We rent cleaning machines to hotels and offices, and customers keep asking for an autonomous vacuum sweeper for dry dirt on carpet and hard floor. A cleaner pushes it round a route once, then it repeats the route alone. Plan on 4,000 a year and aim to build it for about €2,000. Rented machines get dragged, kicked and thrown in vans, so our fitters must be able to get inside quickly with hand tools.

It should clean a strip at least 350 mm wide at 0.5 m/s and hold 1.5 kg of dirt. Customers already have chargers for 25.2 V packs, so stay on that voltage. Budget 190 W in normal cleaning and three hours a charge. Battery and bag get swapped by cleaners without tools. It parks in a bay 550 mm square under a shelf at 750 mm, brushes included, but whoever pushes it needs their hands at 850 mm or higher. With a full bag it can't top 35 kg, since two people lift it into the van. People will yank whatever they push it by, so allow for 150 N there.

It has to climb 1 in 12 ramps and cross 8 mm door strips. It must not drive down stairs, and it must stop when it touches something. It needs an emergency stop on top, a standard 22 mm switch to IEC 60947-5-1. When that is hit, or the battery dies, it must stay put on a ramp, yet one person must still be able to roll it away dead. With the bag and filter out, nobody's fingers may reach the fan (ISO 13857).

# The design

The full machine may weigh 35 kg. I aim for 30 kg plus 1.5 kg of dirt, or 309 N. On a 1 in 12 ramp the slope takes 26 N. Accelerating at 0.5 m/s² takes 16 N and rolling, at 5% of the weight, about 15 N. The drive therefore has to find 57 N on whatever floor is under it.

**Grip on six wheels**

A driven, steered front wheel needs a second motor to steer it, and it swings the machine about its rear axle, which takes more room than turning about its middle. I use two driven wheels at mid length, 408 mm apart, with two castors in front and two behind. Six wheels on a rigid frame don't all touch. When the front castors stand on an 8 mm strip, the frame rises 8 × 189/341 = 4.4 mm at the axle and fixed drive wheels would hang. So each wheel sits on a trailing arm with 10 mm of travel each way.

The arm spring gives 116 N, which is 71 N at the tyre through levers of 72 and 118 mm. With the drive unit's own weight a tyre carries about 95 N. The arm's pivot lies 118 mm ahead of the axle and only 40 mm above the floor, so traction changes tyre load by a third of the pull. At a friction of 0.6 the pair pulls about 140 N forward and 95 N backward.

Soft arms would let the body roll. An 8 mm 42CrMo4 bar is pinned to both arms and serves as their pivot. Its twist adds about 21 N m per degree of roll.

Each wheel has a 60 W brushless motor with a 30:1 planetary gearbox: 4.6 N m on a 70 mm radius is 66 N, or 131 N for two. At 100 rpm a 140 mm wheel runs 0.73 m/s. The wheel's shaft has its own two 6002 bearings in the arm, so kerb knocks stay out of the gearbox.

**Staying put, yet rolling away dead**

Braking through the windings can't hold a standing machine once the power is gone, so each motor gets a spring-applied brake. Two of them hold 2 × 0.2 × 30 / 0.07 = 171 N, more than the tyres can grip. So a dead machine can only be dragged with its tyres skidding. Release levers on the brakes would still leave a person turning two gearboxes, and a powered release needs a second battery. A foot pedal instead straightens a toggle that lifts both tyres 6 mm, and the machine stands on its castors. The toggle stops 3 degrees past centre and stays there until a toe lifts the pedal. I estimate 250 N of foot force, to be tested. Let go on a ramp, the machine would then roll off, 26 N of slope against 15 N of rolling, so the toggle may hold only while a hand squeezes a lever on the bow; its linkage has to be worked out.

One contact of the stop switch drops the main relay and the brakes' supply. The other disables the power transistors in series with the relay.

**Hands at 850, shelf at 750**

A fixed handle can't satisfy both. A handle that only folds, hinged 556 mm up, needs an arm of at least 294 mm, and folded forward its bar would lie beyond the stop button, so a hand would have to reach through the bow. So the legs slide 300 mm and a short bow unfolds by 120 degrees. The grip's centre then stands at 935 mm, well behind the body, which leaves room for feet.

The inner tubes are 28 × 1.5 mm 6063-T6. A yank in the worst direction has a lever of 467 mm to where they leave their sleeves: 150 × 0.467 = 70 N m. Even if one tube took it all, 70 N m over 785 mm³ is 89 MPa, against a yield near 170. Latch bolts lock the legs when raised. Stowed, they rest in conical seats that one hand can pull out of, so the handle must not be used for lifting. Someone will, so every part of it, from the bow to the sleeves' brackets, must be sized for 2 × 343 N, twice the weight at the 35 kg limit.

For lifting there are two hollow rails over the top, bolted to the frame's posts and to a steel mast between them. With a jerk factor of two, each takes 343 N at the 35 kg limit, about 63 mm inboard of its foot. The mast only ties the rails to each other, so they and the mast bend as one arch: 21.6 N m over about 1,600 mm³ of rail, or 13.5 MPa, against some 100 for PA6-GF30 that has taken up moisture.

**Picking up the dirt**

The roller is 260 mm long, because it has to fit between the wheels. Alone it misses 350 mm. A side brush at the right front corner sweeps out to 270 mm from the centreline, so the strip runs from −130 to +270 mm.

The roller's head floats on two pivots and rides on two small wheels that let the bristles press 1.5 mm into the floor. Its skids lead with 28 degree ramps, and it can rise 12 mm. A 50 W motor drives the roller by an 18:40 toothed belt at about 1,400 rpm. Two thumb screws free the roller for cutting hair off it.

A hose leads up to a four litre bag behind a round front lid. The 150 W fan sits behind the HEPA filter, so it handles clean air, and it blows out through two rear grilles. The wall between filter and fan is a guard with 4 mm slots, its front face 9.5 mm from the impeller.

**Frame and skin at 4,000 a year**

The €2,000 settles the frame. Stamping tools for some twenty different sheet parts don't pay at this volume, and a welded tube frame needs jigs and straightening. So it is laser-cut, bent S355: a 2 mm pan, 1.5 mm posts and shelves, and 3 mm where the head, pedal and handle load it. Clinch nuts let most joints be undone from one side.

Moulds do pay. The shells are 3 mm PC-ABS, each shaped to leave its mould with few slides. Rails, bow, sleeves and wheel hubs are PA6-GF30. Wheel arms and handle knuckles are die-cast A380, since they combine bores, ribs and bosses that would take long to mill.

**Eyes, energy and wiring**

A lidar looks out of a slot between bumper and waist. Four cliff sensors see the floor 300 to 350 mm ahead of the front castors. From 0.5 m/s, a stop at 0.5 m/s² takes 250 mm. The bumper slides 14 mm on two pins and trips its switches in the first 1.2 mm.

The pack is 25.2 V × 24 Ah = 605 Wh, and three hours at 190 W need 570. It slides out behind a rear door. Wheel motor and battery leads stay low, and one harness climbs the right post with the top's signals and supplies. The top's leads have plugged loops, so it lifts 90 mm before anything is unplugged.

**Building and opening it**

Drive units, wheel lift, castors, head and bumper go onto the pan first, then tray and boards, then the posts with their side shells. Shelf, bag chamber, bridge and fan follow, then legs, top, waist front and bow. The back closes last and opens first. Two screws free the waist panel between the legs and expose the fan's housing; the hose lies behind it. Four more, with the rear pads and pedal off, free the base's rear shell in front of the fuses and main boards.

**Check against the brief**

- Strip: 400 mm is swept, but only the roller's 260 mm is sure. At 0.5 m/s the machine moves 67 mm between two tufts of the side brush, so the rest is to be tested. Speed: met, 0.73 m/s at the motors' rated speed.
- Dirt: the bag's 3.9 litres hold 1.5 kg at 0.38 kg per litre; to be tested with real dirt. Pick-up isn't shown yet on carpet or on hard floor, and needs trials on both at normal suction.
- 25.2 V: met. 190 W: I estimate 7.5 A, or 189 W; to be tested.
- Three hours: 3.2 h with a new pack if that draw holds; to be tested. With a pack aged to 80% capacity it is missed, at 2.5 h, so the pack must grow, to 28.5 Ah if the measured draw agrees: some 0.8 kg heavier, and with a taller door, which has to be worked out round the shell's crease and the handle's Hall switch.
- Mass: by estimate 31.5 kg full, or 32.3 kg with the larger pack. The other changes add to that, so it is to be weighed.
- Bay: met as drawn, about 498 × 475 × 653 mm with bristles; to be checked again with the foam edges named below.
- Hands: met, 935 mm, but there is only one working height.
- Ramp: pull and holding are met at a friction of 0.6. I estimate the front castors lift at 1.5 m/s², and climbing while accelerating uses 1.3, so this is to be tested.
- Door strips: wheels and head have the travel; whether 40 mm castors climb 8 mm willingly is to be tested.
- 150 N on the handle: the tubes hold; sleeves, knuckles and posts are to be tested. A free-standing machine tips at roughly 50 N, so it needs a gentle, steady push. At 150 N it falls over, and no base that fits the bay prevents that: even at 35 kg and with hands at 850 mm it would have to reach 150 × 0.85 / 343 = 0.37 m from the centre of mass each way, and half the bay is 0.275 m. So I take the 150 N as a load on strength, and a label on the grip, which faces up once the bow is unfolded, warns that a yank topples the machine. Whether that will do is still to be asked of the buyer; if not, a joint in the handle that gives way below the tipping pull has to be worked out.
- Lifting: rail stress is low; the rails' welds, their end bolts and the mast are to be tested. By the handle it is missed: bow, knuckles, legs, sleeves and brackets still have to be worked out for 2 × 343 N.
- Stairs: to be tested. A gentle stop would leave only about 50 mm for the controller's reaction, so at a drop it brakes with full grip: at 35 kg down a ramp that takes 4.4 J / (95 − 29) N = 67 mm and leaves some 230 mm. Dark carpet may fool sensors that measure by angle, so these time the light's flight, and a lost signal counts as a drop: at worst, black carpet stops the machine. None looks backward, so alone it may back up only along the last half metre that it has driven, and not at all when it has just been switched on or moved by hand.
- Stopping on touch: missed at full speed. It senses at once, but 95 N of braking needs 41 mm and the bumper has 14, so rubber buffers take the rest. So within 0.3 m of anything in its way the lidar slows it to 0.15 m/s, from which even 35 kg stop down a ramp in 1.2 + 3.0 + 6.0 = 10.2 mm, for the switch, 0.02 s of reaction and the braking. What the lidar doesn't see is still hit at full speed. Touches at the side or rear aren't sensed. A blow on the bumper's lower edge also jams the pins above a friction of about 0.37. A pressure-sensing foam edge must replace the bumper and run on round sides and rear. At 35 kg, and pushing back with 100 N, it gives way by 4.4 J / (95 + 100 − 29) N = 27 mm downhill and by 10 mm more in 0.02 s of reaction, which squeezes 60 mm of foam by some three fifths, to be tested; the bay has 75 mm of depth to spare.
- Stop switch: met, a 22.3 mm mounting hole. Rolling away dead: met in layout on level floors, missed on ramps until the toggle lets go with the hand; pedal force to be tested.
- Fan guard: met as drawn. Behind slots of up to 4 mm ISO 13857 asks for 2 mm, and the impeller is 9.5 mm away. Wider slots would need 10 mm, so the guard's drawing must allow nothing above 4 mm. Battery and bag without tools: met, with a finger catch on the door, a sprung tongue at the pack and magnets in the lid. Quick access with hand tools: met in layout, times to be tested.
- Teaching a route: not shown. Lidar, cameras and wheel encoders are there, but with the tyres down a push has to turn both gearboxes, so the motors must follow the hand. How they sense it, and the route software, have to be worked out.
- Kicks and vans: not shown; shells, castors and wheel arms must first go through impact and drop tests.
- €2,000: not costed; quotes for every piece and for assembly at 4,000 a year must settle it before release. The bent-sheet frame, foot-worked wheel lift and bought gearmotors serve it.

The model below doesn't yet have the toggle's hand lever, a handle sized for lifting, the larger pack or the foam edge. I hold its release until it has them.

design.py (build123d, millimetres) builds the pieces and their assembly, and ends with product, the parts list, where each made piece names the folder of its shop programs. Its other words: bodies: what moves as one, the first standing still; joins: how the copies of a body hold; joints: a tree, each at 0 in the pose drawn; stops: copies that meet at the end of a range; loops: pins that close a linkage; couples: gears, screws, belts and cables; followers: pushed along until they touch; rolls: how it runs on the floor; springs: their two ends; order: each copy with the way it comes from, and how far; show: about six seconds of the product at work; along: threaded on before the wire is fixed; slings: cloth or cord fast to two bodies; limbs: a latch, tab or flap that bends as part of its piece; yearly: how many are made in a year; spec: the ratings, loads, sizes and flows of such a product; drives: what moves each axis; tools: tool points with their payload; harnesses: wires and cables with their ends, holds and runs, cut to length. Part 1 of 5:

FILE: design.py
"""Autonomous vacuum sweeper. x: to its right, y: forward, z: up; the origin is on the floor between the drive wheels."""
import math
from functools import cache

from build123d import *


X, Y, Z = Vector(1, 0, 0), Vector(0, 1, 0), Vector(0, 0, 1)
ADD, CUT, KEEP = Mode.ADD, Mode.SUBTRACT, Mode.INTERSECT
SIDES = (-1, 1)  # left, right
WALL, SEAM, BLEND = 3, 0.5, 4  # moulded shells, the gap between two of them, and the blend round the console's hump

# Base, bumper and waist. A row is: height, half width, back, front, corner radius, radius of the crowned face
SKIRT_Z, CREASE_Z, WAIST_Z, BAND_Z, STRIP_Z = 45, 197, 270, 472, 497
BASE_ROWS = [(SKIRT_Z, 221, -222, 200, 64, 650), (CREASE_Z, 222, -224, 200, 58, 700), (WAIST_Z, 212, -211, 200, 40, 450)]
WAIST_ROWS = [(WAIST_Z, 212, -260, 208, 80, 900), (385, 211, -260, 174, 84, 900), (STRIP_Z, 207, -260, 124, 86, 900)]
BACK_ROWS = [(WAIST_Z, 170, -211, 100, 28, 450), (STRIP_Z, 170, -231, 100, 28, 450)]
BUMPER_ROWS = [(32, 233, -100, 237, 52, 1100), (205, 233, -100, 237, 52, 1100), (218, 205, -100, 225, 40, 1100)]
BASE_SEAM_X, BASE_SEAM_Y, BASE_STEP_Y, BASE_END_Y, ARCH_R, ARCH_Z = 177, -150, 36, 76, 77, 75
BUMPER_BACK, BUMPER_TRAVEL = 54, 14
SHELL_SPACER = 40  # from a post to the side shell's bosses
LID_D, LID_Z, KNOB_Z, STRIKE = 234, 394, 430, 1.5
GRILLE_D, GRILLE_AT, GRILLE_YAW = 114, (106, -192, 354), 20
POWER_BUTTON_AT, PLUG_X, PLUG_Z = (0, -211, 351), 105, 454
DOOR_X, DOOR_Z, DOOR_HINGE, DOOR_SWING = (48.5, 154), (98, 194), (53, -224), 185
DOOR_YAW, DOOR_REACH, DOOR_KNUCKLE = 14, 101.8, 22
DOOR = Plane((*DOOR_HINGE, 0), X.rotate(Axis.Z, DOOR_YAW), Z)
PAD_X, PAD_Z, PAD_SIZE, PAD_FACE = 128, 70, (46, 34), -232

# Top. A corner is: x, y, radius
RIM_Z, DECK_TOP, KERB, TOWER_TOP, CROWN_TOP = 503, 525, 2, 637, 645
CONSOLE_AT, CONSOLE_SLOPE, CONSOLE_BOSS = (0, -151, 578), 28, 9
CONSOLE = Plane(CONSOLE_AT, X, Z.rotate(Axis.X, CONSOLE_SLOPE))
RIM_CORNERS = [(169, -200, 26), (169, -141, 6), (209, -130, 8), (202, 103, 86)]
REAR_LIGHT, SIDE_LIGHT = ((-162, 162), (-250, -170)), ((86, 220), (-120, 150))  # the stretches of the rim that are lit: x, y
HUMP_FOOT = [(157, -190, 30), (160, -55, 40), (102, 12, 14)]
HUMP_TOP = [(147, -20, 30), (147, 42, 40), (94, 105, 14)]
TOWER_FOOT = [(97, -22, 0), (84, 52, 90), (78, 102, 20)]
TOWER_HEAD = [(93, -22, 0), (73, 55, 90), (66, 135, 22)]
SCREEN_V, SCREEN_SIZE, START_V = 44, (158, 88), -27
STOP_Y, WELL_D, WELL_Z = 45, 80, 622
RAIL_Y, RAIL_X, RAIL_Z, RAIL_END, RAIL_BEND, RAIL_SECTION = 28, 181, 630, 44, 62, (24, 32)

# Handle
KNUCKLE_AT, KNUCKLE_D, LEG_LEAN, STROKE = (192, -184, 556), 42, 12, 300
BOW_D, BOW_REST, BOW_FOLD = 28, 29, 120
BOW_PATH = [(KNUCKLE_AT[0], 23), (KNUCKLE_AT[0], 52), (104, 166)]
KNUCKLE_W, TONGUE_W, LOCK_AF, LOCK_PLAY, LOCK_HEX, LOCK_TRAVEL = 40, 12, 18, 0.06, (2.2, 10.2), 4.6
TANG, TANG_END, TANG_HOLES = (12, 15), 100, (34, 92)  # the tongue's tang inside the bow: section; end and screws, from the knuckle
# distances down a leg from its knuckle
INNER_TUBE, OUTER_TUBE, SLEEVE = (25, 434), (50, 444), (38, 138)
INNER_D, OUTER_D, TUBE_WALL, SLEEVE_D = 28, 35, 1.5, 44
NECK_PIN, LUG_SEAT, LATCH_PIN, LATCH_PIVOT, LATCH_SPRING, STOP_PIN, HALL_AT, HOLDER_AT = 31.5, 48, 68, 81, 92, 120, 358, 390
LATCH_U, LATCH_SWING, BOLT_D, BOLT_SPAN = 24, 14, 6, (11.5, 26.5)  # from the leg's axis
BOLT_CONE, STOW_RAMP = (2.8, 1.7), (11, 3.3)  # the bolt's nose: width, height; the rimless seat, a drill's point, in which it rests when the handle is down: diameter, depth of its tip
BOLT_TRAVEL = (LATCH_PIVOT - LATCH_PIN) * math.tan(math.radians(LATCH_SWING))
GLIDE_AT = STOP_PIN + 2 + STROKE

# Frame
THICK, PLATE, HEAVY, LIGHT = 5, 3, 2, 1.5  # S355 sheet; the inner bend radius is one thickness
PAN_Z, PAN_X, PAN_Y, PAN_SKIRT = 114, 178, (-194, 201), 52
POST_X, POST_FRONT, POST_BACK, BULKHEAD_Y, SHELF_Z, SHELF_BACK, BRIDGE_Z, BRIDGE_Y = 163, 31, -118, -35, 272.5, -180, 497, (-195, 50)
UNDER_PAN, POST_TABS = PAN_Z - HEAVY, (-166, 37)

# Running gear
WHEEL_D, TYRE_W, RIM_D, AXLE_Z = 140, 36, 126, 70
ARM_X, ARM_REACH, PIVOT_Z, ARM_SPRING = 138, 118, 40, (16, 46)  # gearbox face; the pivot, far and low, so that traction changes a tyre's load by only a third of itself; spring (out, forward)
HORN_W, HORN_TOP, ARM_STOP_Z, DROP_SWITCH_Z = 14, 100, 72, 96  # the arm's horn stands over the pivot, and leans back onto stop pin and switch as the wheel drops
TORSION_BAR = (8, 350)  # both arms are pinned to it: it is their pivot, and steadies the body against rolling with 21 N m a degree
ARM_RISE, ARM_DROP, NOSE_D, FORK_GAP = 4.8, 4.8, 42, 1.6  # degrees: the wheel rides in mid travel, 10 mm from each stop; the gap holds a bush's flange and 0.6 of play
FLANGE, FLANGE_HOLES, FLANGE_PILOT = 57, 47.14, 38.1  # NEMA 23 gearbox face
BEARING_AT, SPACER_L, HUB_AT, TYRE_AT, CROSS_PIN_AT, KEY_AT, ARM_NOSE, PIVOT_L = (26, 43), 8, (60, 75.5), 66, 13, 67.5, 57, 30  # outward from the gearbox face
CASTOR_D, CASTOR_H, CASTOR_TRAIL, CASTORS = 40, 58, 20, [(-90, -169), (90, -169), (-62, 172), (62, 172)]
# The bumper's pins run in plastic bushes 73 apart: a hit on its lower edge is 1.3 guide lengths off, and slides up to a friction of 0.37
GUIDE_X, GUIDE_Y, GUIDE_Z, GUIDE_BOSS, GUIDE_FLAG = 122, (124, 199), PAN_Z + 15, 216, 171
BUSH_HOLE, BUSH_LIP, SWITCH_WASHER = 9.6, 0.8, (24, 8.4, 2)  # clip bearings for 2 mm sheet; ISO 7093
PLUNGER, PLUNGER_HELD, BUFFER_AT, BUMP_PAD = 7.5, 1.2, (70, 92), (18, 28, 12)  # the bumper at rest holds its switches in, and frees them in its first 1.2 mm
CLIFFS, CLIFF_DIP = [(-152, 136, 25), (-75, 160, 0), (75, 160, 0), (152, 136, -25)], 40  # x, y, yaw; they see the floor 320 ahead of the castors and 75 outside the tyres
LIDAR_Y, LIDAR_Z, LIDAR_DECK_Z = 161, 190, 215

# Brushes and air path
ROLLER_Y, ROLLER_D, ROLLER_HALF, HEAD_HALF, HOOD_Z, HOOD_TOP = -86, 63, 130, 152, 11.9, 67
ROLLER_BITE, ROLLER_FLOAT = 1.5, 1.2  # the bristles, drawn free, press this far into the floor; end float
ROLLER_Z = ROLLER_D / 2 - ROLLER_BITE
SOLE_Z, SKID_Z, SKID_X, SOLE_RAMP, SOLE_BOSS, LINK_Z = 11, 2, (139, 151.6), 28, 22.5, 7  # the mouth is open to the front, 8.5 high, from skid to skid
GAUGE_WHEEL, GAUGE_Y, REAR_STRIP = (16, 3.3, 7), ROLLER_Y + 25, (276, 25, 1.5)  # the head rides on two wheels: diameter, bore, width
HEAD_PIVOT, FLOAT_PIN, HEAD_DROP, HEAD_LIFT = (-172, 60), (-128, 60), 3, 8
BELT_X, BELT_CENTRES, BELT_TEETH, BELT_PITCH = -164, 75.8, (18, 40), 3  # HTD 240-3M-9
STUD_L, SIDE_BRUSH, BRUSH_REACH, BRUSH_TURN = 21.8, (190, 162), 80, 60
HANGER_X, STUD_AF, STUD_FLATS = 166, 12, (10, 6)  # the hangers' inner face; the head's studs are hexagons, and the pedal's have spanner flats: across, length
HEAD_STUD_L = HANGER_X - HEAD_HALF - HEAVY - 0.2
HEAD_NECK, PEDAL_NECK = HEAVY + 0.4, PLATE + 0.6  # a stud's neck, from its shoulder to its clip
ROLLER_SHIFT, SPINDLE_GRIP = 13.5, 9  # the roller slides to the right, 4.5 clear of its spindle, and its left end swings out through the mouth
HOSE_X, HOSE_Z, HOSE_BORE = -50, 375, 32
CHAMBER, CHAMBER_BACK, MOUTH = (176, 168, 55), -25, Plane((0, 154, LID_Z), X, Y.rotate(Axis.X, 21))
FAN_X, FAN_Z, FAN_FACE, FAN_D, FILTER, PLENUM, PLENUM_Z, PLENUM_BACK = 32, 385, -54, 100, (88, 110, 22), (316, 150), 370, -146
FAN_GUARD_D, FAN_SLOTS, FAN_SLOT, FAN_BAR, FAN_RIB, FILTER_GAP = 60, 10, 4, 2, 4, 3  # slots to ISO 13857 keep fingers from the impeller while the filter is out

# Wheel lift. The pedal straightens a toggle, which swings a finger under each wheel arm and raises the tyres by 6 mm.
# The toggle stops 3 degrees past centre, where the arm springs hold it until a toe lifts the pedal
PEDAL_PIVOT, PEDAL_STOP, PEDAL_X, PEDAL_FLANGE = (-135, 72), (-112, 92), PAN_X + 3.5, (-206, -148)
LIFT_SHAFT, LIFT_SHAFT_D, FINGER_X, FINGER_PIN, FINGER_SWING = (-39.5, 98), 12, 172.5, (-61.5, 59), 15
TOGGLE_ARM, PAST_CENTRE = 55, 3
PEDAL_RIB, PEDAL_RIB_REACH = 2, (14, 23)  # a rib ties each of the pedal's bosses to its skirt, and stands on the lever's flange

# Electrics. A board is: middle, size
BATTERY_X, BATTERY_Y, BATTERY_Z = (60, 144), (-186, 74), (120, 192)
BATTERY_LATCH, BATTERY_LATCH_SWING = (83, -144), 4  # the root of the tray's tongue
BATTERY_PLAY, BATTERY_RAIL, BATTERY_LIPS = 0.8, (10, 12.5), (-166, -56, 46)  # at each side; heights and places of the lips that run in the pack's grooves
DRIVE_BOARD, POWER_BOARD, PANEL_BOARD = ((-87, 27, PAN_Z + 8), (110, 146)), ((6, 27, PAN_Z + 8), (66, 146)), ((100, -85, BRIDGE_Z + 8.5), (70, 80))
COMPUTER_AT, COMPUTER, SPEAKER_AT, MARKER_AT = (-50, -82), (120, 84, 32), (-70, -160), (0, 445)


# ---------------------------------------------------------------- features that many pieces share
def facing(point, way, across=None):
    """A work plane at a point, with its normal along a direction."""
    way = Vector(way).normalized()
    return Plane(point, across or (Y if abs(way.X) > 0.99 else X - way * way.X), way)


def peg(plane, d, length, draft=0.0, mode=ADD):
    """A round boss or hole that starts on the plane and narrows by the draft."""
    foot = (Align.CENTER, Align.CENTER, Align.MIN)
    with Locations(plane):
        if draft:
            Cone(d / 2, d / 2 - length * math.tan(math.radians(draft)), length, align=foot, mode=mode)
        else:
            Cylinder(d / 2, length, align=foot, mode=mode)


def block(xs, ys, zs, mode=ADD):
    with Locations((sum(xs) / 2, sum(ys) / 2, sum(zs) / 2)):
        Box(abs(xs[1] - xs[0]), abs(ys[1] - ys[0]), abs(zs[1] - zs[0]), mode=mode)


def oblong(plane, width, height, radius=0):
    with BuildSketch(plane) as sketch:
        RectangleRounded(width, height, radius) if radius else Rectangle(width, height)
    return sketch.sketch


def pad(plane, width, height, length, radius=0, draft=0.0, mode=ADD):
    """An oblong boss, rib or pocket that starts on the plane and narrows by the draft."""
    less = length * math.tan(math.radians(draft))
    foot = oblong(plane, width, height, radius)
    if draft:
        loft([foot, oblong(plane.offset(length), width - 2 * less, height - 2 * less, radius and radius - less)], ruled=True, mode=mode)
    else:
        extrude(foot, length, dir=plane.z_dir, mode=mode)


def round_corners(sketch, corners):
    for x, y, *radius in corners:
        if radius and radius[0]:
            fillet(sketch.vertices().sort_by_distance((x, y, 0))[0], radius[0])


def figure(plane, corners):
    """A polygon; a corner's third number is its radius."""
    turn = sum(a[0] * b[1] - b[0] * a[1] for a, b in zip(corners, [*corners[1:], corners[0]]))
    with BuildSketch(plane) as sketch:
        Polygon(*[c[:2] for c in corners[::1 if turn > 0 else -1]], align=None)
        round_corners(sketch, corners)
    return sketch.sketch


def plate(plane, corners, thickness, mode=ADD):
    extrude(figure(plane, corners), thickness, dir=plane.z_dir, mode=mode)


def spun(profile, plane=Plane.XY, mode=ADD):
    """A (radius, height) profile revolved about the plane's normal."""
    section = Plane(plane.origin, plane.x_dir, -plane.y_dir)
    revolve(figure(section, profile), Axis(plane.origin, plane.z_dir), mode=mode)


def plan(plane, corners, back=0, front=0, inset=0.0):
    """A symmetric outline from the corners of its right half, back to front; back and front are the radii of crowned ends."""
    right = [c[:2] for c in corners]
    left = [(-x, y) for x, y in right]
    with BuildSketch(plane) as sketch:
        with BuildLine():
            Polyline(*right)
            RadiusArc(right[-1], left[-1], -front) if front else Line(right[-1], left[-1])
            Polyline(*left[::-1])
            RadiusArc(left[0], right[0], -back) if back else Line(left[0], right[0])
        make_face()
        round_corners(sketch, [(s * x, y, r) for s in SIDES for x, y, r in corners])
        if inset:
            offset(amount=-inset, kind=Kind.INTERSECTION)
    return sketch.sketch


def level(z):
    return Plane.XY.offset(z)


def sag(radius, x):
    return radius - math.sqrt(radius ** 2 - x ** 2)


def storey(row, taper, inset, rise=0.0):
    """The outline of a row: its half width holds at y = -100, and its sides close in forward by the taper."""
    z, half, back, front, corner, crown = row
    ends = (back + sag(crown, half), front - sag(crown, half))
    corners = [(half - (y + 100) * math.tan(math.radians(taper)), y, corner) for y in ends]
    return plan(level(z + rise), corners, crown, crown, inset)


def across(x):
    """A plane across the robot's width; sketches on it are in (y, z)."""
    return Plane.YZ.offset(x)


def upright(y):
    """A plane whose sketches are in (x, z); its normal points backward."""
    return Plane.XZ.offset(-y)


def on(plane, x=0.0, y=0.0, z=0.0):
    return Plane(plane.from_local_coords((x, y, z)), plane.x_dir, plane.z_dir)


def under(plane, depth=0.0):
    """The plane so far below, looking the other way."""
    return Plane(plane.origin - plane.z_dir * depth, plane.x_dir, -plane.z_dir)


def around(plane, radius, count, start=0):
    """Planes on a circle, each with its x pointing outward."""
    ways = [plane.x_dir.rotate(Axis((0, 0, 0), plane.z_dir), start + k * 360 / count) for k in range(count)]
    return [Plane(plane.origin + way * radius, way, plane.z_dir) for way in ways]


def holes(seats, d, depth=6):
    with Locations(*[seat.offset(0.25 - depth / 2) for seat in seats]):
        Cylinder(d / 2, depth + 0.5, mode=CUT)


def hexagon(plane, flats, length, draft=0.0, mode=ADD):
    with BuildSketch(plane) as sketch:
        RegularPolygon(flats / 2, 6, major_radius=False)
    extrude(sketch.sketch, length, taper=draft, mode=mode)


def bend(start, end, first, second, thickness):
    """A square bend round the axis from start to end, between the flats whose outsides look along first and second."""
    along = Vector(end) - Vector(start)
    plane = Plane(start, first, Vector(first).cross(second))
    with BuildSketch(plane) as sketch:
        Circle(2 * thickness)
        Circle(thickness, mode=CUT)
        Rectangle(9, 9, align=Align.MIN, mode=KEEP)
    extrude(sketch.sketch, along.length, dir=along.normalized())


def folded(plane, middle, thickness, width):
    """A strip of sheet that is bent at each inner point of its middle line."""
    points = [Vector(p) for p in middle]
    ways = [(b - a).normalized() for a, b in zip(points, points[1:])]
    faces = {side: [] for side in SIDES}
    for point, a, b in zip(points, ways[:1] + ways, ways + ways[-1:]):
        shift, turn = Z.cross(a + b) / (1 + a.dot(b)) * thickness / 2, a.cross(b).Z
        for side in SIDES:
            corner = point + shift * side
            faces[side].append((corner.X, corner.Y, 0 if abs(turn) < 0.01 else thickness * (1 if turn * side > 0 else 2)))
    plate(plane, faces[1] + faces[-1][::-1], width)


def bosses(seats, d, within, gussets=False):
    """Bosses that widen from their seats until they meet the wall of a shell."""
    with BuildPart() as part:
        for seat in seats:
            peg(under(seat), d, 80, -0.5)
            for rib in around(under(seat, 1), 0, 4, 45)[:2] if gussets else ():
                loft([oblong(rib, d - 1, 1.1), oblong(rib.offset(22), d + 22, 1.6)], ruled=True)
        add(within, mode=KEEP)
    add(part.part)


def insert_holes(seats, depth):
    """Seats for M4 heat-set inserts, cored on toward the wall."""
    for seat in seats:
        spun([(0, 0), (2.5, 0), (2.5, 6), (2.5 - (depth - 6) / 100, depth), (0, depth)], under(seat), CUT)


def other_side(piece):
    with BuildPart() as part:
        add(piece)
        mirror(about=Plane.YZ, mode=Mode.REPLACE)
    return part.part


def leg(side, down=0.0):
    """The plane across a handle leg, so far below its knuckle; x points outward."""
    up = Z.rotate(Axis.X, LEG_LEAN)
    return Plane(Vector(side * KNUCKLE_AT[0], *KNUCKLE_AT[1:]) - up * down, X * side, up)


def grille_seat(side):
    """The plane of a grille's face; its normal points out of the robot."""
    return facing((side * GRILLE_AT[0], *GRILLE_AT[1:]), -Y.rotate(Axis.Z, side * GRILLE_YAW))


BOW = Plane((0, *KNUCKLE_AT[1:]), X, Z.rotate(Axis.X, BOW_REST))


def axle(side, out=0.0):
    """The plane across a wheel's axle, so far outside the gearbox face; y points forward."""
    return Plane((side * (ARM_X + out), 0, AXLE_Z), Z * -side, X * side)


def roller(x):
    """The plane across the roller at x, looking outward; its x points up."""
    return facing((x, ROLLER_Y, ROLLER_Z), X if x >= 0 else -X, Z)


def bearing_of(way):
    """The angle of a direction in a sketch."""
    return math.degrees(math.atan2(way.Y, way.X))


def bow_inset(v):
    """How far the bow has bent inward at this distance from the knuckle."""
    (x0, v0), (x1, v1) = BOW_PATH[1:]
    return max(v - v0, 0) * (x0 - x1) / (v1 - v0)


def board_corners(board):
    (x, y, z), (width, depth) = board
    return [facing((x + u * (width / 2 - 5), y + v * (depth / 2 - 5), z + 1.6), Z) for u in SIDES for v in SIDES]


# ---------------------------------------------------------------- where the screws sit: the face under each head
NOSE = [Vector(0, y + sag(600, x), z) for (x, y, _), z in ((TOWER_FOOT[2], DECK_TOP), (TOWER_HEAD[2], TOWER_TOP))]
NOSE_LEAN = (NOSE[1] - NOSE[0]).get_angle(Z)
WINDOW = facing(NOSE[0] + (NOSE[1] - NOSE[0]) * 0.56, Y.rotate(Axis.X, -NOSE_LEAN))
CAMERA, TOWER_TAB = WINDOW.offset(-30), facing(NOSE[0] + Y * 0.05, -Y)
ARM_STOP_Y = ARM_REACH - (HORN_W / 2 + 4) / math.cos(math.radians(ARM_DROP)) - (ARM_STOP_Z - PIVOT_Z) * math.tan(math.radians(ARM_DROP))
MOTOR_Z, BATTERY_MID, MAST_Z = ROLLER_Z + BELT_CENTRES, sum(BATTERY_X) / 2, RAIL_Z - RAIL_SECTION[0] / 2
TOGGLE_BENT = Vector(FINGER_PIN) - Vector(PEDAL_PIVOT)
TOGGLE_STRAIGHT = Vector(LIFT_SHAFT) + (Vector(FINGER_PIN) - Vector(LIFT_SHAFT)).rotate(Axis.Z, FINGER_SWING) - Vector(PEDAL_PIVOT)
TOGGLE_LINK = round(TOGGLE_STRAIGHT.length - TOGGLE_ARM, 1)
KNEE_ANGLE = bearing_of(TOGGLE_BENT) - math.degrees(math.acos((TOGGLE_ARM ** 2 + TOGGLE_BENT.length ** 2 - TOGGLE_LINK ** 2) / (2 * TOGGLE_ARM * TOGGLE_BENT.length)))
KNEE = tuple(Vector(PEDAL_PIVOT) + X.rotate(Axis.Z, KNEE_ANGLE) * TOGGLE_ARM)[:2]
PEDAL_SWING = round(bearing_of(TOGGLE_STRAIGHT) - KNEE_ANGLE + PAST_CENTRE, 1)
LIFT_SWITCHES = [Plane((s * (ARM_X - FORK_GAP + 3.2), ARM_REACH - HORN_W / 2 - PLUNGER - 3.3, DROP_SWITCH_Z), -Z, X) for s in SIDES]
BUMP_SWITCHES = [facing((s * GUIDE_X, GUIDE_FLAG + PLUNGER - PLUNGER_HELD, PAN_Z + HEAVY + 3.2), Z, -X) for s in SIDES]
CLIFF_FEET = [facing((x, y, SHELF_Z), Z, X.rotate(Axis.Z, yaw)) for x, y, yaw in CLIFFS]
CLIFF_WING = on(facing((0, 0, HEAVY / 2), Z.rotate(Axis.X, 90 - CLIFF_DIP)), 0, 13, HEAVY / 2)
CLIFF_SEATS = [Plane(foot.location * CLIFF_WING.location) for foot in CLIFF_FEET]

POST_SCREWS = [facing((s * 153.5, y, PAN_Z + LIGHT), Z) for s in SIDES for y in (-148, -36, 22)]
SHELF_SCREWS = [facing((s * POST_X, y, SHELF_Z + 11), X * s) for s in SIDES for y in (-70, 18)]
BRIDGE_SCREWS = [facing((s * POST_X, y, BRIDGE_Z - 14), X * s) for s in SIDES for y in (-112, 4)]
CASTOR_SCREWS = [facing((x + s * 35, y, PAN_Z), Z) for x, y in CASTORS for s in SIDES]
FORK_SCREWS = [facing((s * (ARM_X + PIVOT_L / 2), y, PAN_Z), Z) for s in SIDES for y in (88, 124)]
GUIDE_SCREWS = [facing((s * GUIDE_X, y, PAN_Z + HEAVY), Z) for s in SIDES for y in (GUIDE_Y[0] + 11, GUIDE_Y[1] - 11)]
BRUSH_BRACKET_SCREWS = [facing((SIDE_BRUSH[0] - 37, SIDE_BRUSH[1] + v * 11, PAN_Z), Z) for v in SIDES]
STAND_SCREWS = [facing((s * 30, 109, UNDER_PAN), -Z) for s in SIDES]
TRAY_SCREWS = [facing((x, y, PAN_Z + 3), Z) for x, y in ((48, -130), (48, 10), (156, -100), (156, 61))]
CHAMBER_SCREWS = [facing((x, BULKHEAD_Y - LIGHT, z), -Y) for x, z in ((-55, 445), (-45, 330), (25, 465), (25, 323))]
BULKHEAD_SCREWS = [facing((s * POST_X, BULKHEAD_Y - 14, z), X * s) for s in SIDES for z in (325, 405)]
FAN_BOX_SCREWS = [facing((s * 147, POST_BACK - 2.5, PLENUM_Z + v * 35), -Y) for s in SIDES for v in SIDES]
LUG_SCREWS = [on(leg(s, LUG_SEAT - 4 - PLATE), -u) for s in SIDES for u in (39, 51)]
HOLDER_SCREWS = [facing(on(leg(s, HOLDER_AT), POST_X + 4 - KNUCKLE_AT[0], v * 28).origin, X * s) for s in SIDES for v in SIDES]
MAST_SCREWS = [facing((s * x, y, DECK_TOP - WALL), -Z) for x, y in ((25, 34), (9, 62)) for s in SIDES]
SIDE_SCREWS = [facing((s * (POST_X - LIGHT), y, z), X * -s) for s in SIDES for y, z in ((18, 205), (-42, 238), (-150, 165))]
SIDE_BOSSES = [seat.offset(-LIGHT - SHELL_SPACER) for seat in SIDE_SCREWS]
REAR_TOP_SCREWS = [facing((s * 54, -192.7, SHELF_Z + WALL), Z) for s in SIDES]
REAR_LOW_SCREWS = [facing((s * PAD_X, PAN_Y[0] - WALL, PAD_Z), -Y) for s in SIDES]
BACK_SCREWS = [facing((s * PLUG_X, BRIDGE_Y[0] - WALL, PLUG_Z), -Y) for s in SIDES]
BAND_SCREWS = [facing((s * 116, BRIDGE_Y[0] + LIGHT, 479), Y) for s in SIDES]
FRONT_SCREWS = [facing((x, y, z), Y) for x, y, z in ((-106, 152, LID_Z), (106, 152, LID_Z), (0, 191, LID_Z - 103))]
COVER_SCREWS = [facing((s * RAIL_X, -95, BRIDGE_Z - LIGHT), -Z) for s in SIDES]
FOOT_BOLTS = [facing((s * RAIL_X, RAIL_Y, BRIDGE_Z - LIGHT), -Z) for s in SIDES]
RAIL_BOLTS = [facing((s * (RAIL_END + 12), RAIL_Y, MAST_Z - HEAVY), -Z) for s in SIDES]
CROWN_SCREWS = [facing((s * 31, STOP_Y, WELL_Z), Z) for s in SIDES]
LIDAR_DECK_SCREWS = [facing((s * 105, y, LIDAR_Z - HEAVY), -Z) for s in SIDES for y in (142, 186)]
LIDAR_SCREWS = around(facing((0, LIDAR_Y, LIDAR_Z - HEAVY), -Z), 28, 4, 45)
GEARBOX_SCREWS = [on(axle(s, 5), u * FLANGE_HOLES / 2, v * FLANGE_HOLES / 2) for s in SIDES for u in SIDES for v in SIDES]
WHEEL_SCREWS = [axle(s, HUB_AT[1] + 1.6) for s in SIDES]
HANGER_SCREWS = [facing((s * 143, y, UNDER_PAN - PLATE), -Z) for s in SIDES for y in (-179, -144)]
STUD_SCREWS = [*(facing((s * (HANGER_X + PLATE), *at), X * s) for s, at in ((-1, HEAD_PIVOT), (1, HEAD_PIVOT), (-1, FLOAT_PIN))), *(facing((PAN_X - HEAVY, *at), -X) for at in (PEDAL_PIVOT, PEDAL_STOP))]
LIFT_SCREWS = [facing((s * (FINGER_X + PLATE), *LIFT_SHAFT), X * s) for s in SIDES]
LINK_SCREWS = [facing((s * (HEAD_HALF - 12), ROLLER_Y + v * 30, HOOD_TOP + 10 + HEAVY), Z) for s in SIDES for v in SIDES]
SOLE_SCREWS = [facing((s * sum(SKID_X) / 2, ROLLER_Y + v * 44, SOLE_BOSS - 2), -Z) for s, v in ((-1, -1), (1, -1), (-1, 1), (0, 1), (1, 1))]
CUP_SCREWS = around(roller(-HEAD_HALF - HEAVY), 16.5, 3)
ROLLER_COVER_SCREWS = around(roller(HEAD_HALF + HEAVY + 2), 29, 2, 90)
ROLLER_MOTOR_SCREWS = [facing((-HEAD_HALF - HEAVY, ROLLER_Y + v * 14.5, MOTOR_Z), -X) for v in SIDES]
GUARD_SCREWS = [facing((-HEAD_HALF - HEAVY - 2, ROLLER_Y + y, z), -X) for y, z in ((28, 66), (0, MOTOR_Z + 26))]
BRUSH_MOTOR_SCREWS = around(facing((*SIDE_BRUSH, CASTOR_H), -Z), 15.5, 3)
PEDAL_SCREWS = [facing((PEDAL_X + 15, y, 57), -Z) for y in (-200, -188)]
PEDAL_BRACKET_SCREWS = [facing((PAN_X + PLATE, y, 100), X) for y in (-169, -73)]
BOW_SCREWS = [under(on(BOW, s * 85, BOW_PATH[2][1]), 8) for s in SIDES]
TANG_SCREWS = [under(on(BOW, s * (KNUCKLE_AT[0] - bow_inset(v)), v), TANG[0] / 2 + 2.5) for s in SIDES for v in TANG_HOLES]
SCREEN_SCREWS = [under(on(CONSOLE, u * 89, SCREEN_V - 14 + v * 32), 9.6) for u in SIDES for v in SIDES]
CONSOLE_SCREWS = [under(on(CONSOLE, s * u, v), CONSOLE_BOSS + WALL) for s in SIDES for u, v in ((70, -31), (108, 68))]
PLENUM_SCREWS = [facing((x, PLENUM_BACK - 2.5, PLENUM_Z + z), -Y) for x, z in ((-144, 62), (144, 62), (-30, 64), (-144, -62), (144, -62), (0, -64))]
SWITCH_SCREWS = [facing(on(switch, u * 4.75, -2).origin + way * 3.2, way) for switch, way in zip(LIFT_SWITCHES + BUMP_SWITCHES, (-X, X, Z, Z)) for u in SIDES]
CLIFF_SCREWS = [on(seat, s * 12, 0, 2) for seat in CLIFF_SEATS for s in SIDES]
CLIFF_FOOT_SCREWS = [on(foot, s * 12, -12, HEAVY) for foot in CLIFF_FEET for s in SIDES]
SOCKET_SCREWS = [facing((BATTERY_MID + s * 21, BATTERY_Y[1] + 9, PAN_Z + 2), Z) for s in SIDES]
BOARD_SCREWS = board_corners(DRIVE_BOARD) + board_corners(POWER_BOARD) + board_corners(PANEL_BOARD)
COMPUTER_SCREWS = [facing((COMPUTER_AT[0] + u * (COMPUTER[0] / 2 + 5), COMPUTER_AT[1] + v * 34, BRIDGE_Z + 2), Z) for u in SIDES for v in SIDES]
SPEAKER_SCREWS = around(facing((*SPEAKER_AT, BRIDGE_Z + 2), Z), 25, 2)
MARKER_SCREWS = around(facing((POST_X + 2, *MARKER_AT), X), 20, 2)
CAMERA_SCREWS = [under(on(CAMERA, 0, v * 22.5), HEAVY) for v in SIDES]
DOOR_PINS = [facing((*DOOR_HINGE, z + 4 * s), Z * s) for z, s in zip(DOOR_Z, SIDES)]
BACK_DOWELS = [facing((s * 25, SHELF_BACK + 5, SHELF_Z + 12), Y) for s in SIDES]
CUFFS, CUFF_L = [facing((HOSE_X, ROLLER_Y, HOOD_TOP + 6), Z), facing((HOSE_X, CHAMBER_BACK, HOSE_Z), -Y, Z)], 22
HALL_SEAT = facing(on(leg(1, HALL_AT), POST_X - KNUCKLE_AT[0]).origin, X)
PAN_GROMMETS = [facing((s * 75, 128, UNDER_PAN), Z) for s in SIDES]
FAN_GROMMET = facing((118, POST_BACK - 2.25, 385), Y)
FRAME_GROMMETS = [facing(at, way).offset(-LIGHT - 0.25) for at, way in (((20, -75, SHELF_Z), Z), ((135, 0, SHELF_Z), Z), ((-125, 55, SHELF_Z), Z), ((110, -15, BRIDGE_Z), Z), ((POST_X, 0, 400), X))]
# Bridges for cable ties, cut in the sheets: the sheet, its face with x along the cable, and the cable's height over it
TIES = {name: (f"{sheet}-1", facing(at, way, along), lift) for name, sheet, at, way, along, lift in (
    ("left motor", "Chassis", (-64, 98, UNDER_PAN), -Z, Y.rotate(Axis.Z, 30), 3.9), ("right motor", "Chassis", (10, 94, UNDER_PAN), -Z, Y.rotate(Axis.Z, 15), 3.9),
    ("left fork", "Chassis", (-121, 100, UNDER_PAN), -Z, Y, 1.5), ("right fork", "Chassis", (121, 100, UNDER_PAN), -Z, Y, 1.5),
    ("under pan", "Chassis", (-30, 133, UNDER_PAN), -Z, X, 3.9), ("post head", "Post right", (POST_X - LIGHT, -28, 460), -X, Z, 3.6),
    ("left deck", "Chassis", (-99, 143, PAN_Z), Z, Y, 1.9), ("right deck", "Chassis", (92, 101, PAN_Z), Z, X, 2.2), ("stand", "Lidar stand", (0, 124, 147), -Y, X, 2.2),
    ("left cliff", "Shelf", (-105, 98, SHELF_Z), Z, Y, 2.6), ("mid cliff", "Shelf", (-15, 104, SHELF_Z), Z, X, 2.2), ("right cliff", "Shelf", (70, 98, SHELF_Z), Z, X, 2.2),
    ("under shelf", "Shelf", (70, 10, SHELF_Z - LIGHT), -Z, X, 3.6), ("handle", "Shelf", (70, -45, SHELF_Z - LIGHT), -Z, X, 2), ("fan", "Shelf", (75, -80, SHELF_Z), Z, X, 3),
    ("power", "Shelf", (10, -130, SHELF_Z), Z, Y, 1.8), ("post", "Post right", (POST_X - LIGHT, 0, 338), -X, Z, 3.6), ("speaker", "Bridge", (20, -172, BRIDGE_Z), Z, X, 1.5))}


# ---------------------------------------------------------------- the skin, from which the shells are cut
@cache
def behind_pockets(inset=0.0):
    """All that lies behind the front walls of the two leg pockets."""
    across = Plane((0, *KNUCKLE_AT[1:]), X, leg(1).z_dir).offset(-600)
    with BuildPart() as part:
        plate(across, [(-260, 55 + inset), (-150, 26 + inset), (150, 26 + inset), (260, 55 + inset), (260, -250), (-260, -250)], 620)
    return part.part


@cache
def base_skin(inset=0.0):
    past = 1 if inset else 0
    with BuildPart() as sill:  # the sloping floor of the leg pockets
        loft([storey(BASE_ROWS[1], 0, -8, -3 - 1.2 * inset), storey(BASE_ROWS[1], 0, 56, 41 - 1.2 * inset)], ruled=True)
        block((-300, 300), (-300, 300), (100, CREASE_Z - 2 - 1.2 * inset))
    with BuildPart() as pocket:
        inner = [(170.5 - inset, -40), (168.5 - inset, -172 + inset / 2, 28 - inset), (130, -204 + 1.4 * inset), (130, -260), (250, -260), (250, -40)]
        lower = [(x + 8, y - 30, *r) for x, y, *r in inner]
        loft([figure(level(CREASE_Z - 8), [(178.5 - inset, -40), *lower[1:-1], (258, -40)]), figure(level(WAIST_Z + 3), inner)], ruled=True)
        add(behind_pockets(inset), mode=KEEP)
        add(sill.part, mode=CUT)
        step = [(BASE_STEP_Y - inset, 0), (BASE_STEP_Y - inset, 221 + inset), (250, 221 + inset), (250, 0)]  # room for the bumper's ends
        extrude(figure(Plane.YZ.offset(196 - inset), step), 40, taper=-2)
    with BuildPart() as part:
        loft([storey(row, 0, inset, rise) for row, rise in zip(BASE_ROWS, (-past, 0, past))], ruled=True)
        add([pocket.part, other_side(pocket.part)], mode=CUT)
    return part.part


@cache
def waist_skin(inset=0.0):
    """The sides and the leaning front; it runs on above and below the white shell."""
    low, middle, high = WAIST_ROWS
    rows = [(low[0] - 10, low[1], low[2], low[3] + 2, *low[4:]), middle, (high[0] + 20, high[1] - 1, high[2], high[3] - 11, *high[4:])]
    with BuildPart() as part:
        loft([storey(row, 1.5, inset, rise * inset / 6) for row, rise in zip(rows, (-1, 0, 1))])
    return part.part


@cache
def back_skin(inset=0.0):
    """The rounded back of the waist, between the legs."""
    with BuildPart() as part:
        loft([storey(row, -1, inset, rise * (2 + inset / 3)) for row, rise in zip(BACK_ROWS, SIDES)], ruled=True)
    return part.part


@cache
def bumper_skin(inset=0.0):
    with BuildPart() as part:
        rows = [storey(row, 2, gap, rise) for row, gap, rise in zip(BUMPER_ROWS, (inset, inset, 0), (-inset, -0.6 * inset, -1.2 * inset))]
        loft(rows + ([storey(BUMPER_ROWS[2], 2, 1, 2)] if inset else []), ruled=True)
    return part.part


@cache
def hump_skin(inset=0.0):
    with BuildPart() as part:
        loft([plan(level(DECK_TOP - 2 - inset), HUMP_FOOT, 440, 0, inset * 0.8), plan(CONSOLE.offset(-WALL - inset), HUMP_TOP, 320, 0, inset * 0.85)], ruled=True)
    return part.part


def rim(z, inset):
    return plan(level(z), RIM_CORNERS, 450, 900, inset)


@cache
def top_skin(inset=0.0):
    with BuildPart() as part:
        loft([rim(RIM_Z - inset, inset), rim(DECK_TOP - 5 - inset / 2, inset + 1), rim(DECK_TOP - inset, inset / 2 + 5)], ruled=True)
        add(hump_skin(inset))
        if not inset:
            deck = part.faces().filter_by(Plane.XY).sort_by(Axis.Z)[-1]
            fillet(deck.inner_wires()[0].edges(), BLEND)
    return part.part


@cache
def tower_skin(inset=0.0):
    foot, head = ([(x + 1.5 * (inset > 0), y - 8 * (inset > 0), r) for x, y, r in rows[:1]] + rows[1:] for rows in (TOWER_FOOT, TOWER_HEAD))
    with BuildPart() as part:
        rows = [(DECK_TOP - inset / 6, foot, inset), (TOWER_TOP + inset / 6, head, inset)]
        if not inset:  # both rims are bevelled, for draft
            rows = [(DECK_TOP + 0.8, foot, 5), *rows, (TOWER_TOP - 0.8, head, 5)]
        loft([plan(level(z), corners, 0, 600, gap) for z, corners, gap in rows], ruled=True)
    return part.part


def rail_skin(inset=0.0):
    thick, wide = RAIL_SECTION
    with BuildPart() as part:
        with BuildLine(Plane.XZ) as path:
            FilletPolyline((RAIL_X, DECK_TOP - 1), (RAIL_X, RAIL_Z), (RAIL_END - 1, RAIL_Z), radius=RAIL_BEND)
        edge, flank = thick / 2 - inset, wide / 2 - inset
        corners = [(edge, 0), (edge - 0.5, flank, 8 - inset), (0.5 - edge, flank, 8 - inset), (-edge, 0), (0.5 - edge, -flank, 8 - inset), (edge - 0.5, -flank, 8 - inset)]
        sweep(figure(facing((RAIL_X, 0, DECK_TOP + inset), Z), corners), path.wire())
    return part.part


def bow_skin(inset=0.0):
    (x, start), *bends = BOW_PATH
    right = [(x, start - inset), *bends]
    with BuildPart() as part:
        with BuildLine() as path:
            FilletPolyline(*right, *[(-u, v) for u, v in right[::-1]], radius=30)
        with BuildSketch(facing((*right[0], 0), Y)):
            Circle(BOW_D / 2 - inset)
        sweep(path=path.wire())
    return part.part


# ---------------------------------------------------------------- shells of the base
@cache
def base_side():
    lower_end = BUMPER_BACK - 1
    with BuildPart() as share:
        plate(across(BASE_SEAM_X + SEAM), [(-240, 0), (lower_end, 0), (lower_end, 219.5), (BASE_END_Y, 219.5), (BASE_END_Y - 4, 280), (-240, 280)], 60)
        block((150, 190), (BASE_SEAM_Y + SEAM, 0), (CREASE_Z, 280))
    with BuildPart() as part:
        add(base_skin())
        add(base_skin(WALL), mode=CUT)
        add(share.part, mode=KEEP)
        plate(across(150), [(-ARCH_R + 4, 0), (ARCH_R, 0), (ARCH_R, ARCH_Z), (-ARCH_R + 4, ARCH_Z)], 90, CUT)
        peg(on(axle(1), AXLE_Z - ARCH_Z), 2 * ARCH_R, 100, mode=CUT)
        plate(leg(1, 370), [(-18, -21), (19.5, -19.5, 19), (19.5, 19.5, 19), (-18, 21)], 75, CUT)  # the leg passes through the sill
        bosses(SIDE_BOSSES[3:], 9.5, base_skin(WALL / 2), gussets=True)
        for seat, depth in zip(SIDE_BOSSES[3:], (14, 9.5, 14.5)):
            insert_holes([seat], depth)
    return part.part


def make_base_left():
    return other_side(base_side())


def make_base_right():
    with BuildPart() as part:
        add(base_side())
        block((170, 230), (-240, -156), (30, 80), CUT)  # the pedal's notch
    return part.part


def make_base_rear(drilled=True):
    with BuildPart() as lug:  # it lies on the shelf
        seat = REAR_TOP_SCREWS[1]
        plate(facing(seat.origin - X * 8, X), [(-14.4, -11), (-11, -10), (-8, -6), (-8, -3.07), (5, -2.95), (5, -0.05), (-10.2, 0.1), (-10.2, -5.2), (-13.6, -5.4)], 16)
        plate(seat.offset(-14), [(-5.4, -16), (5.4, -16), (5, 6), (-5, 6)], 16, KEEP)
    with BuildPart() as part:
        add(base_skin())
        add(base_skin(WALL), mode=CUT)
        pad(facing((0, BASE_SEAM_Y, (SKIRT_Z + WAIST_Z) / 2), -Y), 2 * BASE_SEAM_X, WAIST_Z - SKIRT_Z - 0.1, 90, 0, 0.3, KEEP)
        add([lug.part, other_side(lug.part)])
        bosses([under(seat, WALL) for seat in REAR_LOW_SCREWS], 16, base_skin(WALL / 2))
        for seat in REAR_LOW_SCREWS:
            peg(seat, 11, 30, -1, CUT)  # the screw's well, which the pad covers
        holes(REAR_LOW_SCREWS, 5.5)
        block(DOOR_X, (-240, -190), DOOR_Z, CUT)
        for z in (DOOR_Z[0] - 4, DOOR_Z[1]):
            plate(facing((*DOOR_HINGE, z), Z), [(-4.2, 4.5), (-4, -4, 3.8), (4, -4, 3.8), (4.2, 4.5)], 4)
        if drilled:
            holes(REAR_TOP_SCREWS, 4.5, 4)
            holes(DOOR_PINS, 3, 4)
    return part.part


def make_battery_door(drilled=True):
    height = DOOR_Z[1] - DOOR_Z[0] - SEAM
    face = facing(DOOR.offset(sum(DOOR_Z) / 2).origin, -DOOR.y_dir, DOOR.x_dir)
    with BuildPart() as catch:  # a U-shaped spring: its free leg stands out for the finger, and its barb hooks behind the shell
        outline = [(-9.8, -5.8), (-9, 13, 3.5), (-0.6, 13, 3.5), (-0.1, 2), (2.2, -2.9), (2.1, -3.3), (0, -3.4), (-0.3, -12), (-1.35, -12), (-1.8, 11.8, 2.3), (-7.8, 11.8, 2.3), (-8.5, -5.8)]
        plate(on(DOOR, DOOR_REACH, 0, DOOR_Z[0]), outline, height)
        pad(on(face, DOOR_REACH, 0, -14), 30, 14.6, 27, 0, 1, KEEP)
    with BuildPart() as barrel:
        plate(DOOR.offset(DOOR_Z[0]), [(-4, 4, 3.5), (-3.8, -3.8, 3.5), (3.8, -3.8, 3.5), (4.1, 0), (9, 2.8), (7.5, 6.3), (4.4, 6.3), (3, 4)], height + 1)
        pad(face.offset(-7), 30, height + 0.3, 12, 0, 1, KEEP)
        pad(face.offset(-1), 14, height - 2 * DOOR_KNUCKLE, 6, 0, -2, CUT)  # a knuckle is left at each end
        for v in SIDES:
            pad(on(face, 0, v * (height - DOOR_KNUCKLE - 1.5) / 2, -5), 4.4, DOOR_KNUCKLE - 6.5, 7, 0, 2, CUT)
    with BuildPart() as part:
        add(base_skin())
        add(base_skin(WALL), mode=CUT)
        pad(on(face, DOOR_REACH / 2 + 2.5, 0, -10), DOOR_REACH - 4.6, height, 30, 0, 1, KEEP)
        pad(on(face, DOOR_REACH, 0, -10), 18.4, 16.4, 30, 0, -1, CUT)
        add([barrel.part, catch.part])
        if drilled:
            holes(DOOR_PINS, 3.5, 10)
    return part.part


def make_rear_pad_right():
    """A rubber buffer on a stepped foot, which also hides a screw."""
    face = facing((PAD_X, PAD_FACE, PAD_Z), Y)
    with BuildPart() as part:
        for depth, less, blend in ((10, 0, 1.5), (0, 7, 3)):
            pad(face.offset(depth), PAD_SIZE[0] - less, PAD_SIZE[1] - less, 32 - depth, 5, -3)
            fillet(part.faces().sort_by(Axis.Y)[0].edges(), blend)
        for depth, less in ((5, 15), (15, 8)):
            pad(face.offset(depth), PAD_SIZE[0] - less, PAD_SIZE[1] - less, 32, 2, -3, CUT)
        add(base_skin(), mode=CUT)
        spun([(0, 4), (6.3, 4), (6, 30), (5, 31), (0, 31)], face)  # this peg grips in the screw's well
    return part.part


def make_rear_pad_left():
    return other_side(make_rear_pad_right())


def make_bumper():
    guides = [facing((s * GUIDE_X, GUIDE_BOSS, GUIDE_Z), -Y) for s in SIDES]
    stops = [facing((s * BUFFER_AT[0], PAN_Y[1] + BUMP_PAD[2] + BUMPER_TRAVEL, BUFFER_AT[1]), -Y) for s in SIDES]
    arch = WHEEL_D / 2 + BUMPER_TRAVEL + 4
    with BuildPart() as part:
        add(bumper_skin())
        add(bumper_skin(WALL), mode=CUT)
        plate(across(-250), [(-120, 0), (arch, 0), (arch, 112, 60), (BUMPER_BACK, 145, 10), (BUMPER_BACK, 230), (-120, 230)], 500, CUT)
        bosses(guides, 13, bumper_skin(WALL / 2))
        for seat in guides:
            peg(under(seat), 7.9, 11, mode=CUT)
        bosses(stops, 18, bumper_skin(WALL / 2))  # they meet the rubber buffers
        for seat in stops:
            peg(under(seat), 13, 4, 1, CUT)
    return part.part


def make_lidar_deck():
    """The floor and the back wall of the lidar's slot."""
    z, half, rear, front, *radii = BUMPER_ROWS[2]
    row, top, collar = (z, half, rear, front + 7 - BUMPER_TRAVEL, *radii), LIDAR_DECK_Z - z, facing((0, LIDAR_Y, LIDAR_DECK_Z), Z)
    back = Plane((0, BASE_END_Y + 4, LIDAR_DECK_Z - WALL), X, -Y.rotate(Axis.X, 3))
    with BuildPart() as part:
        loft([storey(row, 2, 9, top - 16), storey(row, 2, 10, top - 2), storey(row, 2, 12, top)], ruled=True)
        loft([storey(row, 2, 9 + WALL, top - 17), storey(row, 2, 10 + WALL, top - WALL)], ruled=True, mode=CUT)
        extrude(plan(level(150), [(250, -120, 0), (250, BASE_END_Y + 6, 0), (183, BASE_END_Y + 6, 0), (181, BASE_END_Y + 2, 0)]), 100, dir=Z, mode=CUT)
        plate(back, [(-191, 0.5), (191, 0.5), (192, 10), (217, 11), (210, 57.5), (-210, 57.5), (-217, 11), (-192, 10)], WALL)
        spun([(0, 0), (44, 0), (42, 7, 2), (0, 7)], collar)
        spun([(0, -4), (41.5, -4), (39.5, 4), (36, 4), (35.8, 8), (0, 8)], collar, CUT)
        for seat in LIDAR_DECK_SCREWS:
            peg(under(seat, HEAVY), 7, LIDAR_DECK_Z - LIDAR_Z - 2, -0.5)
            peg(under(seat, HEAVY), 2.8, LIDAR_DECK_Z - LIDAR_Z - WALL, 0.5, CUT)
    return part.part

def make_pedal():
    inner = PEDAL_X - 0.5
    corners = [(inner - 2.5, -183, 4), (inner - 2.5, -212, 3), (174, -218, 3), (187, -233, 10), (230, -178, 10), (213, -163, 6)]
    with BuildPart() as part:
        extrude(figure(level(56), corners), 17, dir=Z, taper=1)
        chamfer(part.faces().sort_by(Axis.Z)[-1].edges(), 1.5)
        extrude(figure(level(55), [(inner, -184.5, 2), (inner, -213), (177.5, -218, 1.5), (187, -229, 7), (226.5, -178.3, 7), (212.7, -166, 3)]), 15, dir=Z, taper=1, mode=CUT)
        plate(upright(-160), [(inner, 50), (PEDAL_X + 23.5, 50), (PEDAL_X + 23, 70), (inner + 0.2, 70)], 26, CUT)  # the lever enters here
        pad(facing((202, -197, 73), -Z, X.rotate(Axis.Z, 52)), 52, 13, 0.6, 5, 30, CUT)  # the sunken tread
        for seat, reach in zip(PEDAL_SCREWS, PEDAL_RIB_REACH):
            pad(on(under(seat, PLATE), reach / 2), reach, PEDAL_RIB, 11, draft=-0.5)
            peg(under(seat, PLATE), 7, 11, -1)
            peg(under(seat, PLATE), 2.8, 10.8, 0.5, CUT)
    return part.part


# ---------------------------------------------------------------- shells of the waist
def lid_disc(d, mode):
    """The round lid's room: a drafted plug that widens toward the front."""
    with BuildPart() as part:
        peg(facing((0, 90, LID_Z), Y), d - 2.5, 130, -1)
    add(part.part, mode=mode)


def chamber_body(grow=0.0, start=CHAMBER_BACK, seat=0.0):
    """The bag chamber's drafted outline, from its back to a plane parallel to its mouth."""
    grow += (start - CHAMBER_BACK) * math.tan(math.radians(1))
    with BuildPart() as part:
        pad(facing((0, start, LID_Z), Y), CHAMBER[0] + 2 * grow, CHAMBER[1] + 2 * grow, 240 - start, CHAMBER[2] + grow, -1)
        split(bisect_by=MOUTH.offset(seat), keep=Keep.BOTTOM)
    return part.part


def make_waist_front(drilled=True):
    with BuildPart() as well:
        lid_disc(LID_D + 5, ADD)
        split(bisect_by=MOUTH.offset(-2.5))
        for seat in FRONT_SCREWS:
            peg(seat.offset(-3), 16.4, 10, -1)
    with BuildPart() as recess:
        lid_disc(LID_D, ADD)
        split(bisect_by=MOUTH)
    with BuildPart() as room:
        add(waist_skin(WALL))
        add(well.part, mode=CUT)
    with BuildPart() as part:
        add(waist_skin())
        add([room.part, recess.part, behind_pockets(WALL + SEAM)], mode=CUT)
        top = RIM_Z - SEAM  # between the light strips it reaches up to the rim
        plate(upright(250), [(-230, WAIST_Z + SEAM), (230, WAIST_Z + SEAM), (230, STRIP_Z), (85, STRIP_Z), (84, top), (-84, top), (-85, STRIP_Z), (-230, STRIP_Z)], 500, KEEP)
        add(chamber_body(5, 80, 3), mode=CUT)
        for seat in FRONT_SCREWS:
            peg(seat, 12.4, 8, -1, CUT)
        holes(FRONT_SCREWS, 4.5)
        if drilled:
            peg(facing((190, *MARKER_AT), X), 16, 30, mode=CUT)  # the marker camera looks out here
    return part.part


def make_bag_lid():
    knob = facing((0, 154.5, KNOB_Z), Y.rotate(Axis.X, 23))
    with BuildPart() as ribs:
        add(chamber_body(0.5, 90, 30))
        pad(facing((0, 110, LID_Z - 0.8), Y), CHAMBER[0] + 4, CHAMBER[1] + 4, 110, CHAMBER[2] + 2, 0.6, CUT)
        split(bisect_by=MOUTH.offset(2))
        add(waist_skin(WALL / 2), mode=KEEP)
    stem = facing(knob.origin - Y * 30, Y)
    with BuildPart() as grip:  # its flanks run along the lid's way out, so that a pinch pulls
        peg(stem, 36, 50, 1)
        split(bisect_by=knob.offset(-0.6), keep=Keep.BOTTOM)
        fillet(grip.faces().filter_by(GeomType.PLANE).sort_by(Axis.Y)[-1].edges(), 2)
    with BuildPart() as hollow:
        peg(stem, 31, 50, 1)
        split(bisect_by=knob.offset(-3.4), keep=Keep.BOTTOM)
    with BuildPart() as dish:
        spun([(0, 3), (42, 3), (33, -16, 5), (0, -16)], knob)
        add(grip.part, mode=CUT)
    with BuildPart() as part:
        add(waist_skin())
        add(waist_skin(WALL), mode=CUT)
        peg(facing((0, 90, LID_Z), Y, -Z), LID_D - 4.5, 130, -1, KEEP)
        spun([(0, -2), (42.4, -2), (34.6, -18.5, 7), (0, -18.5)], knob)
        add([dish.part, hollow.part], mode=CUT)
        add(ribs.part)
        bosses([under(seat, -STRIKE) for seat in FRONT_SCREWS], 11.5, waist_skin(WALL / 2))
        for seat in FRONT_SCREWS:
            spun([(0, 0), (4.1, 0), (4.05, 5), (3, 5), (2.9, 7.8), (0, 7.8)], seat.offset(STRIKE), CUT)  # magnets, which hold on the screw heads
    return part.part


LID_SEAL, SEAL_T, EXHAUST_FOAM = [(CHAMBER[0] + 2 * grow, (CHAMBER[1] + 2 * grow) / MOUTH.z_dir.Y, CHAMBER[2] + 3 + grow) for grow in (7, 0)], 4.5, (100, 5)


def make_lid_seal():
    """Soft foam, drawn free; the lid's rib squeezes it by a third."""
    with BuildPart() as part:
        for (width, height, radius), mode in zip(LID_SEAL, (ADD, CUT)):
            pad(Plane.XY, width, height, SEAL_T, radius, mode=mode)
    return part.part


@cache
def waist_back():
    """The back wall of the waist with the walls of both leg pockets, before the service panel is parted from the band."""
    with BuildPart() as part:
        add(waist_skin())
        add(behind_pockets(), mode=CUT)
        add(back_skin())
        add(behind_pockets(WALL), mode=KEEP)
        add(back_skin(WALL), mode=CUT)
    return part.part


def panel_room(gap):
    """All that lies under the band and behind the pockets' walls."""
    with BuildPart() as part:
        add(behind_pockets(-gap))
        split(bisect_by=facing((0, BACK_ROWS[1][2], BAND_Z + SEAM - gap), Z.rotate(Axis.X, -0.55)), keep=Keep.BOTTOM)
    return part.part


def make_waist_back():
    """The service panel: two screws free it, and it comes off backward between the handle's legs."""
    button = facing(POWER_BUTTON_AT, -Y)
    with BuildPart() as bowls:
        for s in SIDES:
            peg(grille_seat(s).offset(-12.5), GRILLE_D + 4, 40, -21)
        peg(button.offset(-2.5), 28, 12, -30)
        add(back_skin(WALL / 2), mode=KEEP)
    with BuildPart() as part:
        add(waist_back())
        block((-250, 250), (-260, 0), (WAIST_Z + SEAM, STRIP_Z), KEEP)
        add(panel_room(SEAM), mode=KEEP)
        add(bowls.part)
        for s in SIDES:
            peg(grille_seat(s).offset(-10), GRILLE_D + 0.6, 40, -21, CUT)
            peg(grille_seat(s).offset(-13), GRILLE_D - 8.6, 4, -21, CUT)
        peg(button, 25, 12, -30, CUT)
        holes([button], 16.2, 4)
        bosses([under(seat, WALL) for seat in BACK_SCREWS], 16, back_skin(WALL / 2))
        for seat in BACK_SCREWS:
            peg(seat, 11, 30, -1, CUT)
        holes(BACK_SCREWS, 5.5)
        bosses(BACK_DOWELS, 7.6, back_skin(WALL / 2))  # they locate the foot in the shelf
        for seat in BACK_DOWELS:
            peg(under(seat), 4, 33, 0.5, CUT)
    return part.part


def make_waist_band():
    """The band over the service panel, with the front walls of both leg pockets."""
    seats = [seat.offset(-LIGHT) for seat in BAND_SCREWS]
    with BuildPart() as tabs:  # they back the rear edges of the waist front
        for s in SIDES:
            for z in (290, 375, 460):
                wall = behind_pockets().find_intersection_points(Axis((s * 198, 0, z), -Y))[0][0]
                pad(facing((s * 206, wall.Y - 1, z), Y), 16, 2.2, 20, 0, 1)
        add(waist_skin(WALL + 0.3), mode=KEEP)
        add(behind_pockets(WALL + 7), mode=KEEP)
        add(behind_pockets(WALL / 2), mode=CUT)
    with BuildPart() as part:
        add(waist_back())
        plate(across(-250), [(-232, WAIST_Z + SEAM), (-32, WAIST_Z + SEAM), (-32, STRIP_Z - 2.1), (-232, STRIP_Z - 0.1)], 500, KEEP)
        add(panel_room(0), mode=CUT)
        add(tabs.part)
        bosses(seats, 9.5, back_skin(WALL / 2))
        insert_holes(seats, 16)
    return part.part


def make_screw_plug():
    with BuildPart() as part:
        spun([(0, 0), (6, 0, 0.4), (5.86, -7), (5.4, -8), (4.4, -8), (4.3, -1.5), (0, -1.5)])
    return part.part


def make_grille():
    edge, field = GRILLE_D / 2, 48
    with BuildSketch() as sectors:
        Circle(field)
        with PolarLocations(30, 3):
            Rectangle(60, 10, mode=CUT)
        Circle(8, mode=CUT)
        fillet(sectors.vertices().filter_by(lambda v: math.hypot(v.X, v.Y) > 20), 3)
    with BuildPart() as part:
        spun([(0, 0), (edge - 0.2, 0, 1), (edge, -10), (edge - 1.6, -10), (edge - 1.9, -2.2), (field + 1.9, -2.2), (field + 1.7, -6), (0, -6)])
        for sector in sectors.faces():
            extrude(-sector, 4, taper=3, mode=CUT)
        for spoke in around(level(-6), 27, 3):
            pad(spoke, 38, 6, 3.8, 2, 2, CUT)
        peg(level(-6), 10, 3.8, 2, CUT)
        for middle in (60, 180, 300):
            rows = ((42.5, 6, 16), (32, 4, 21), (21.5, 2, 32))  # radius, holes, degrees apart
            holes([around(level(-4), radius, 1, middle + (k - (count - 1) / 2) * step)[0] for radius, count, step in rows for k in range(count)], 7)
        for hook in around(level(0), edge - 4.3, 6):  # snap hooks, each under the window that forms its barb
            side = Plane(hook.origin + hook.y_dir * 3, hook.x_dir, -hook.y_dir)
            plate(side, [(-2, -2), (-1.5, -15.5), (-0.4, -15.5), (0.7, -13.2), (0.68, -12.7), (0, -12.7), (-0.25, -2)], 6)
            pad(under(on(hook, 0.6)), 1.9, 10, 2.5, 0, 1, CUT)
    return part.part


def make_exhaust_foam():
    with BuildPart() as part:
        peg(Plane.XY, *EXHAUST_FOAM)
    return part.part


def light_strip(xs, ys):
    with BuildPart() as part:
        loft([rim(STRIP_Z, 1.5), rim(RIM_Z, 1.7)], ruled=True)
        loft([rim(STRIP_Z - 1, 5.3), rim(RIM_Z + 1, 5.6)], ruled=True, mode=CUT)
        block(xs, ys, (480, 520), KEEP)
    return part.part


def make_light_strip_rear():
    return light_strip(*REAR_LIGHT)


def make_light_strip_right():
    return light_strip(*SIDE_LIGHT)


def make_light_strip_left():
    return other_side(make_light_strip_right())
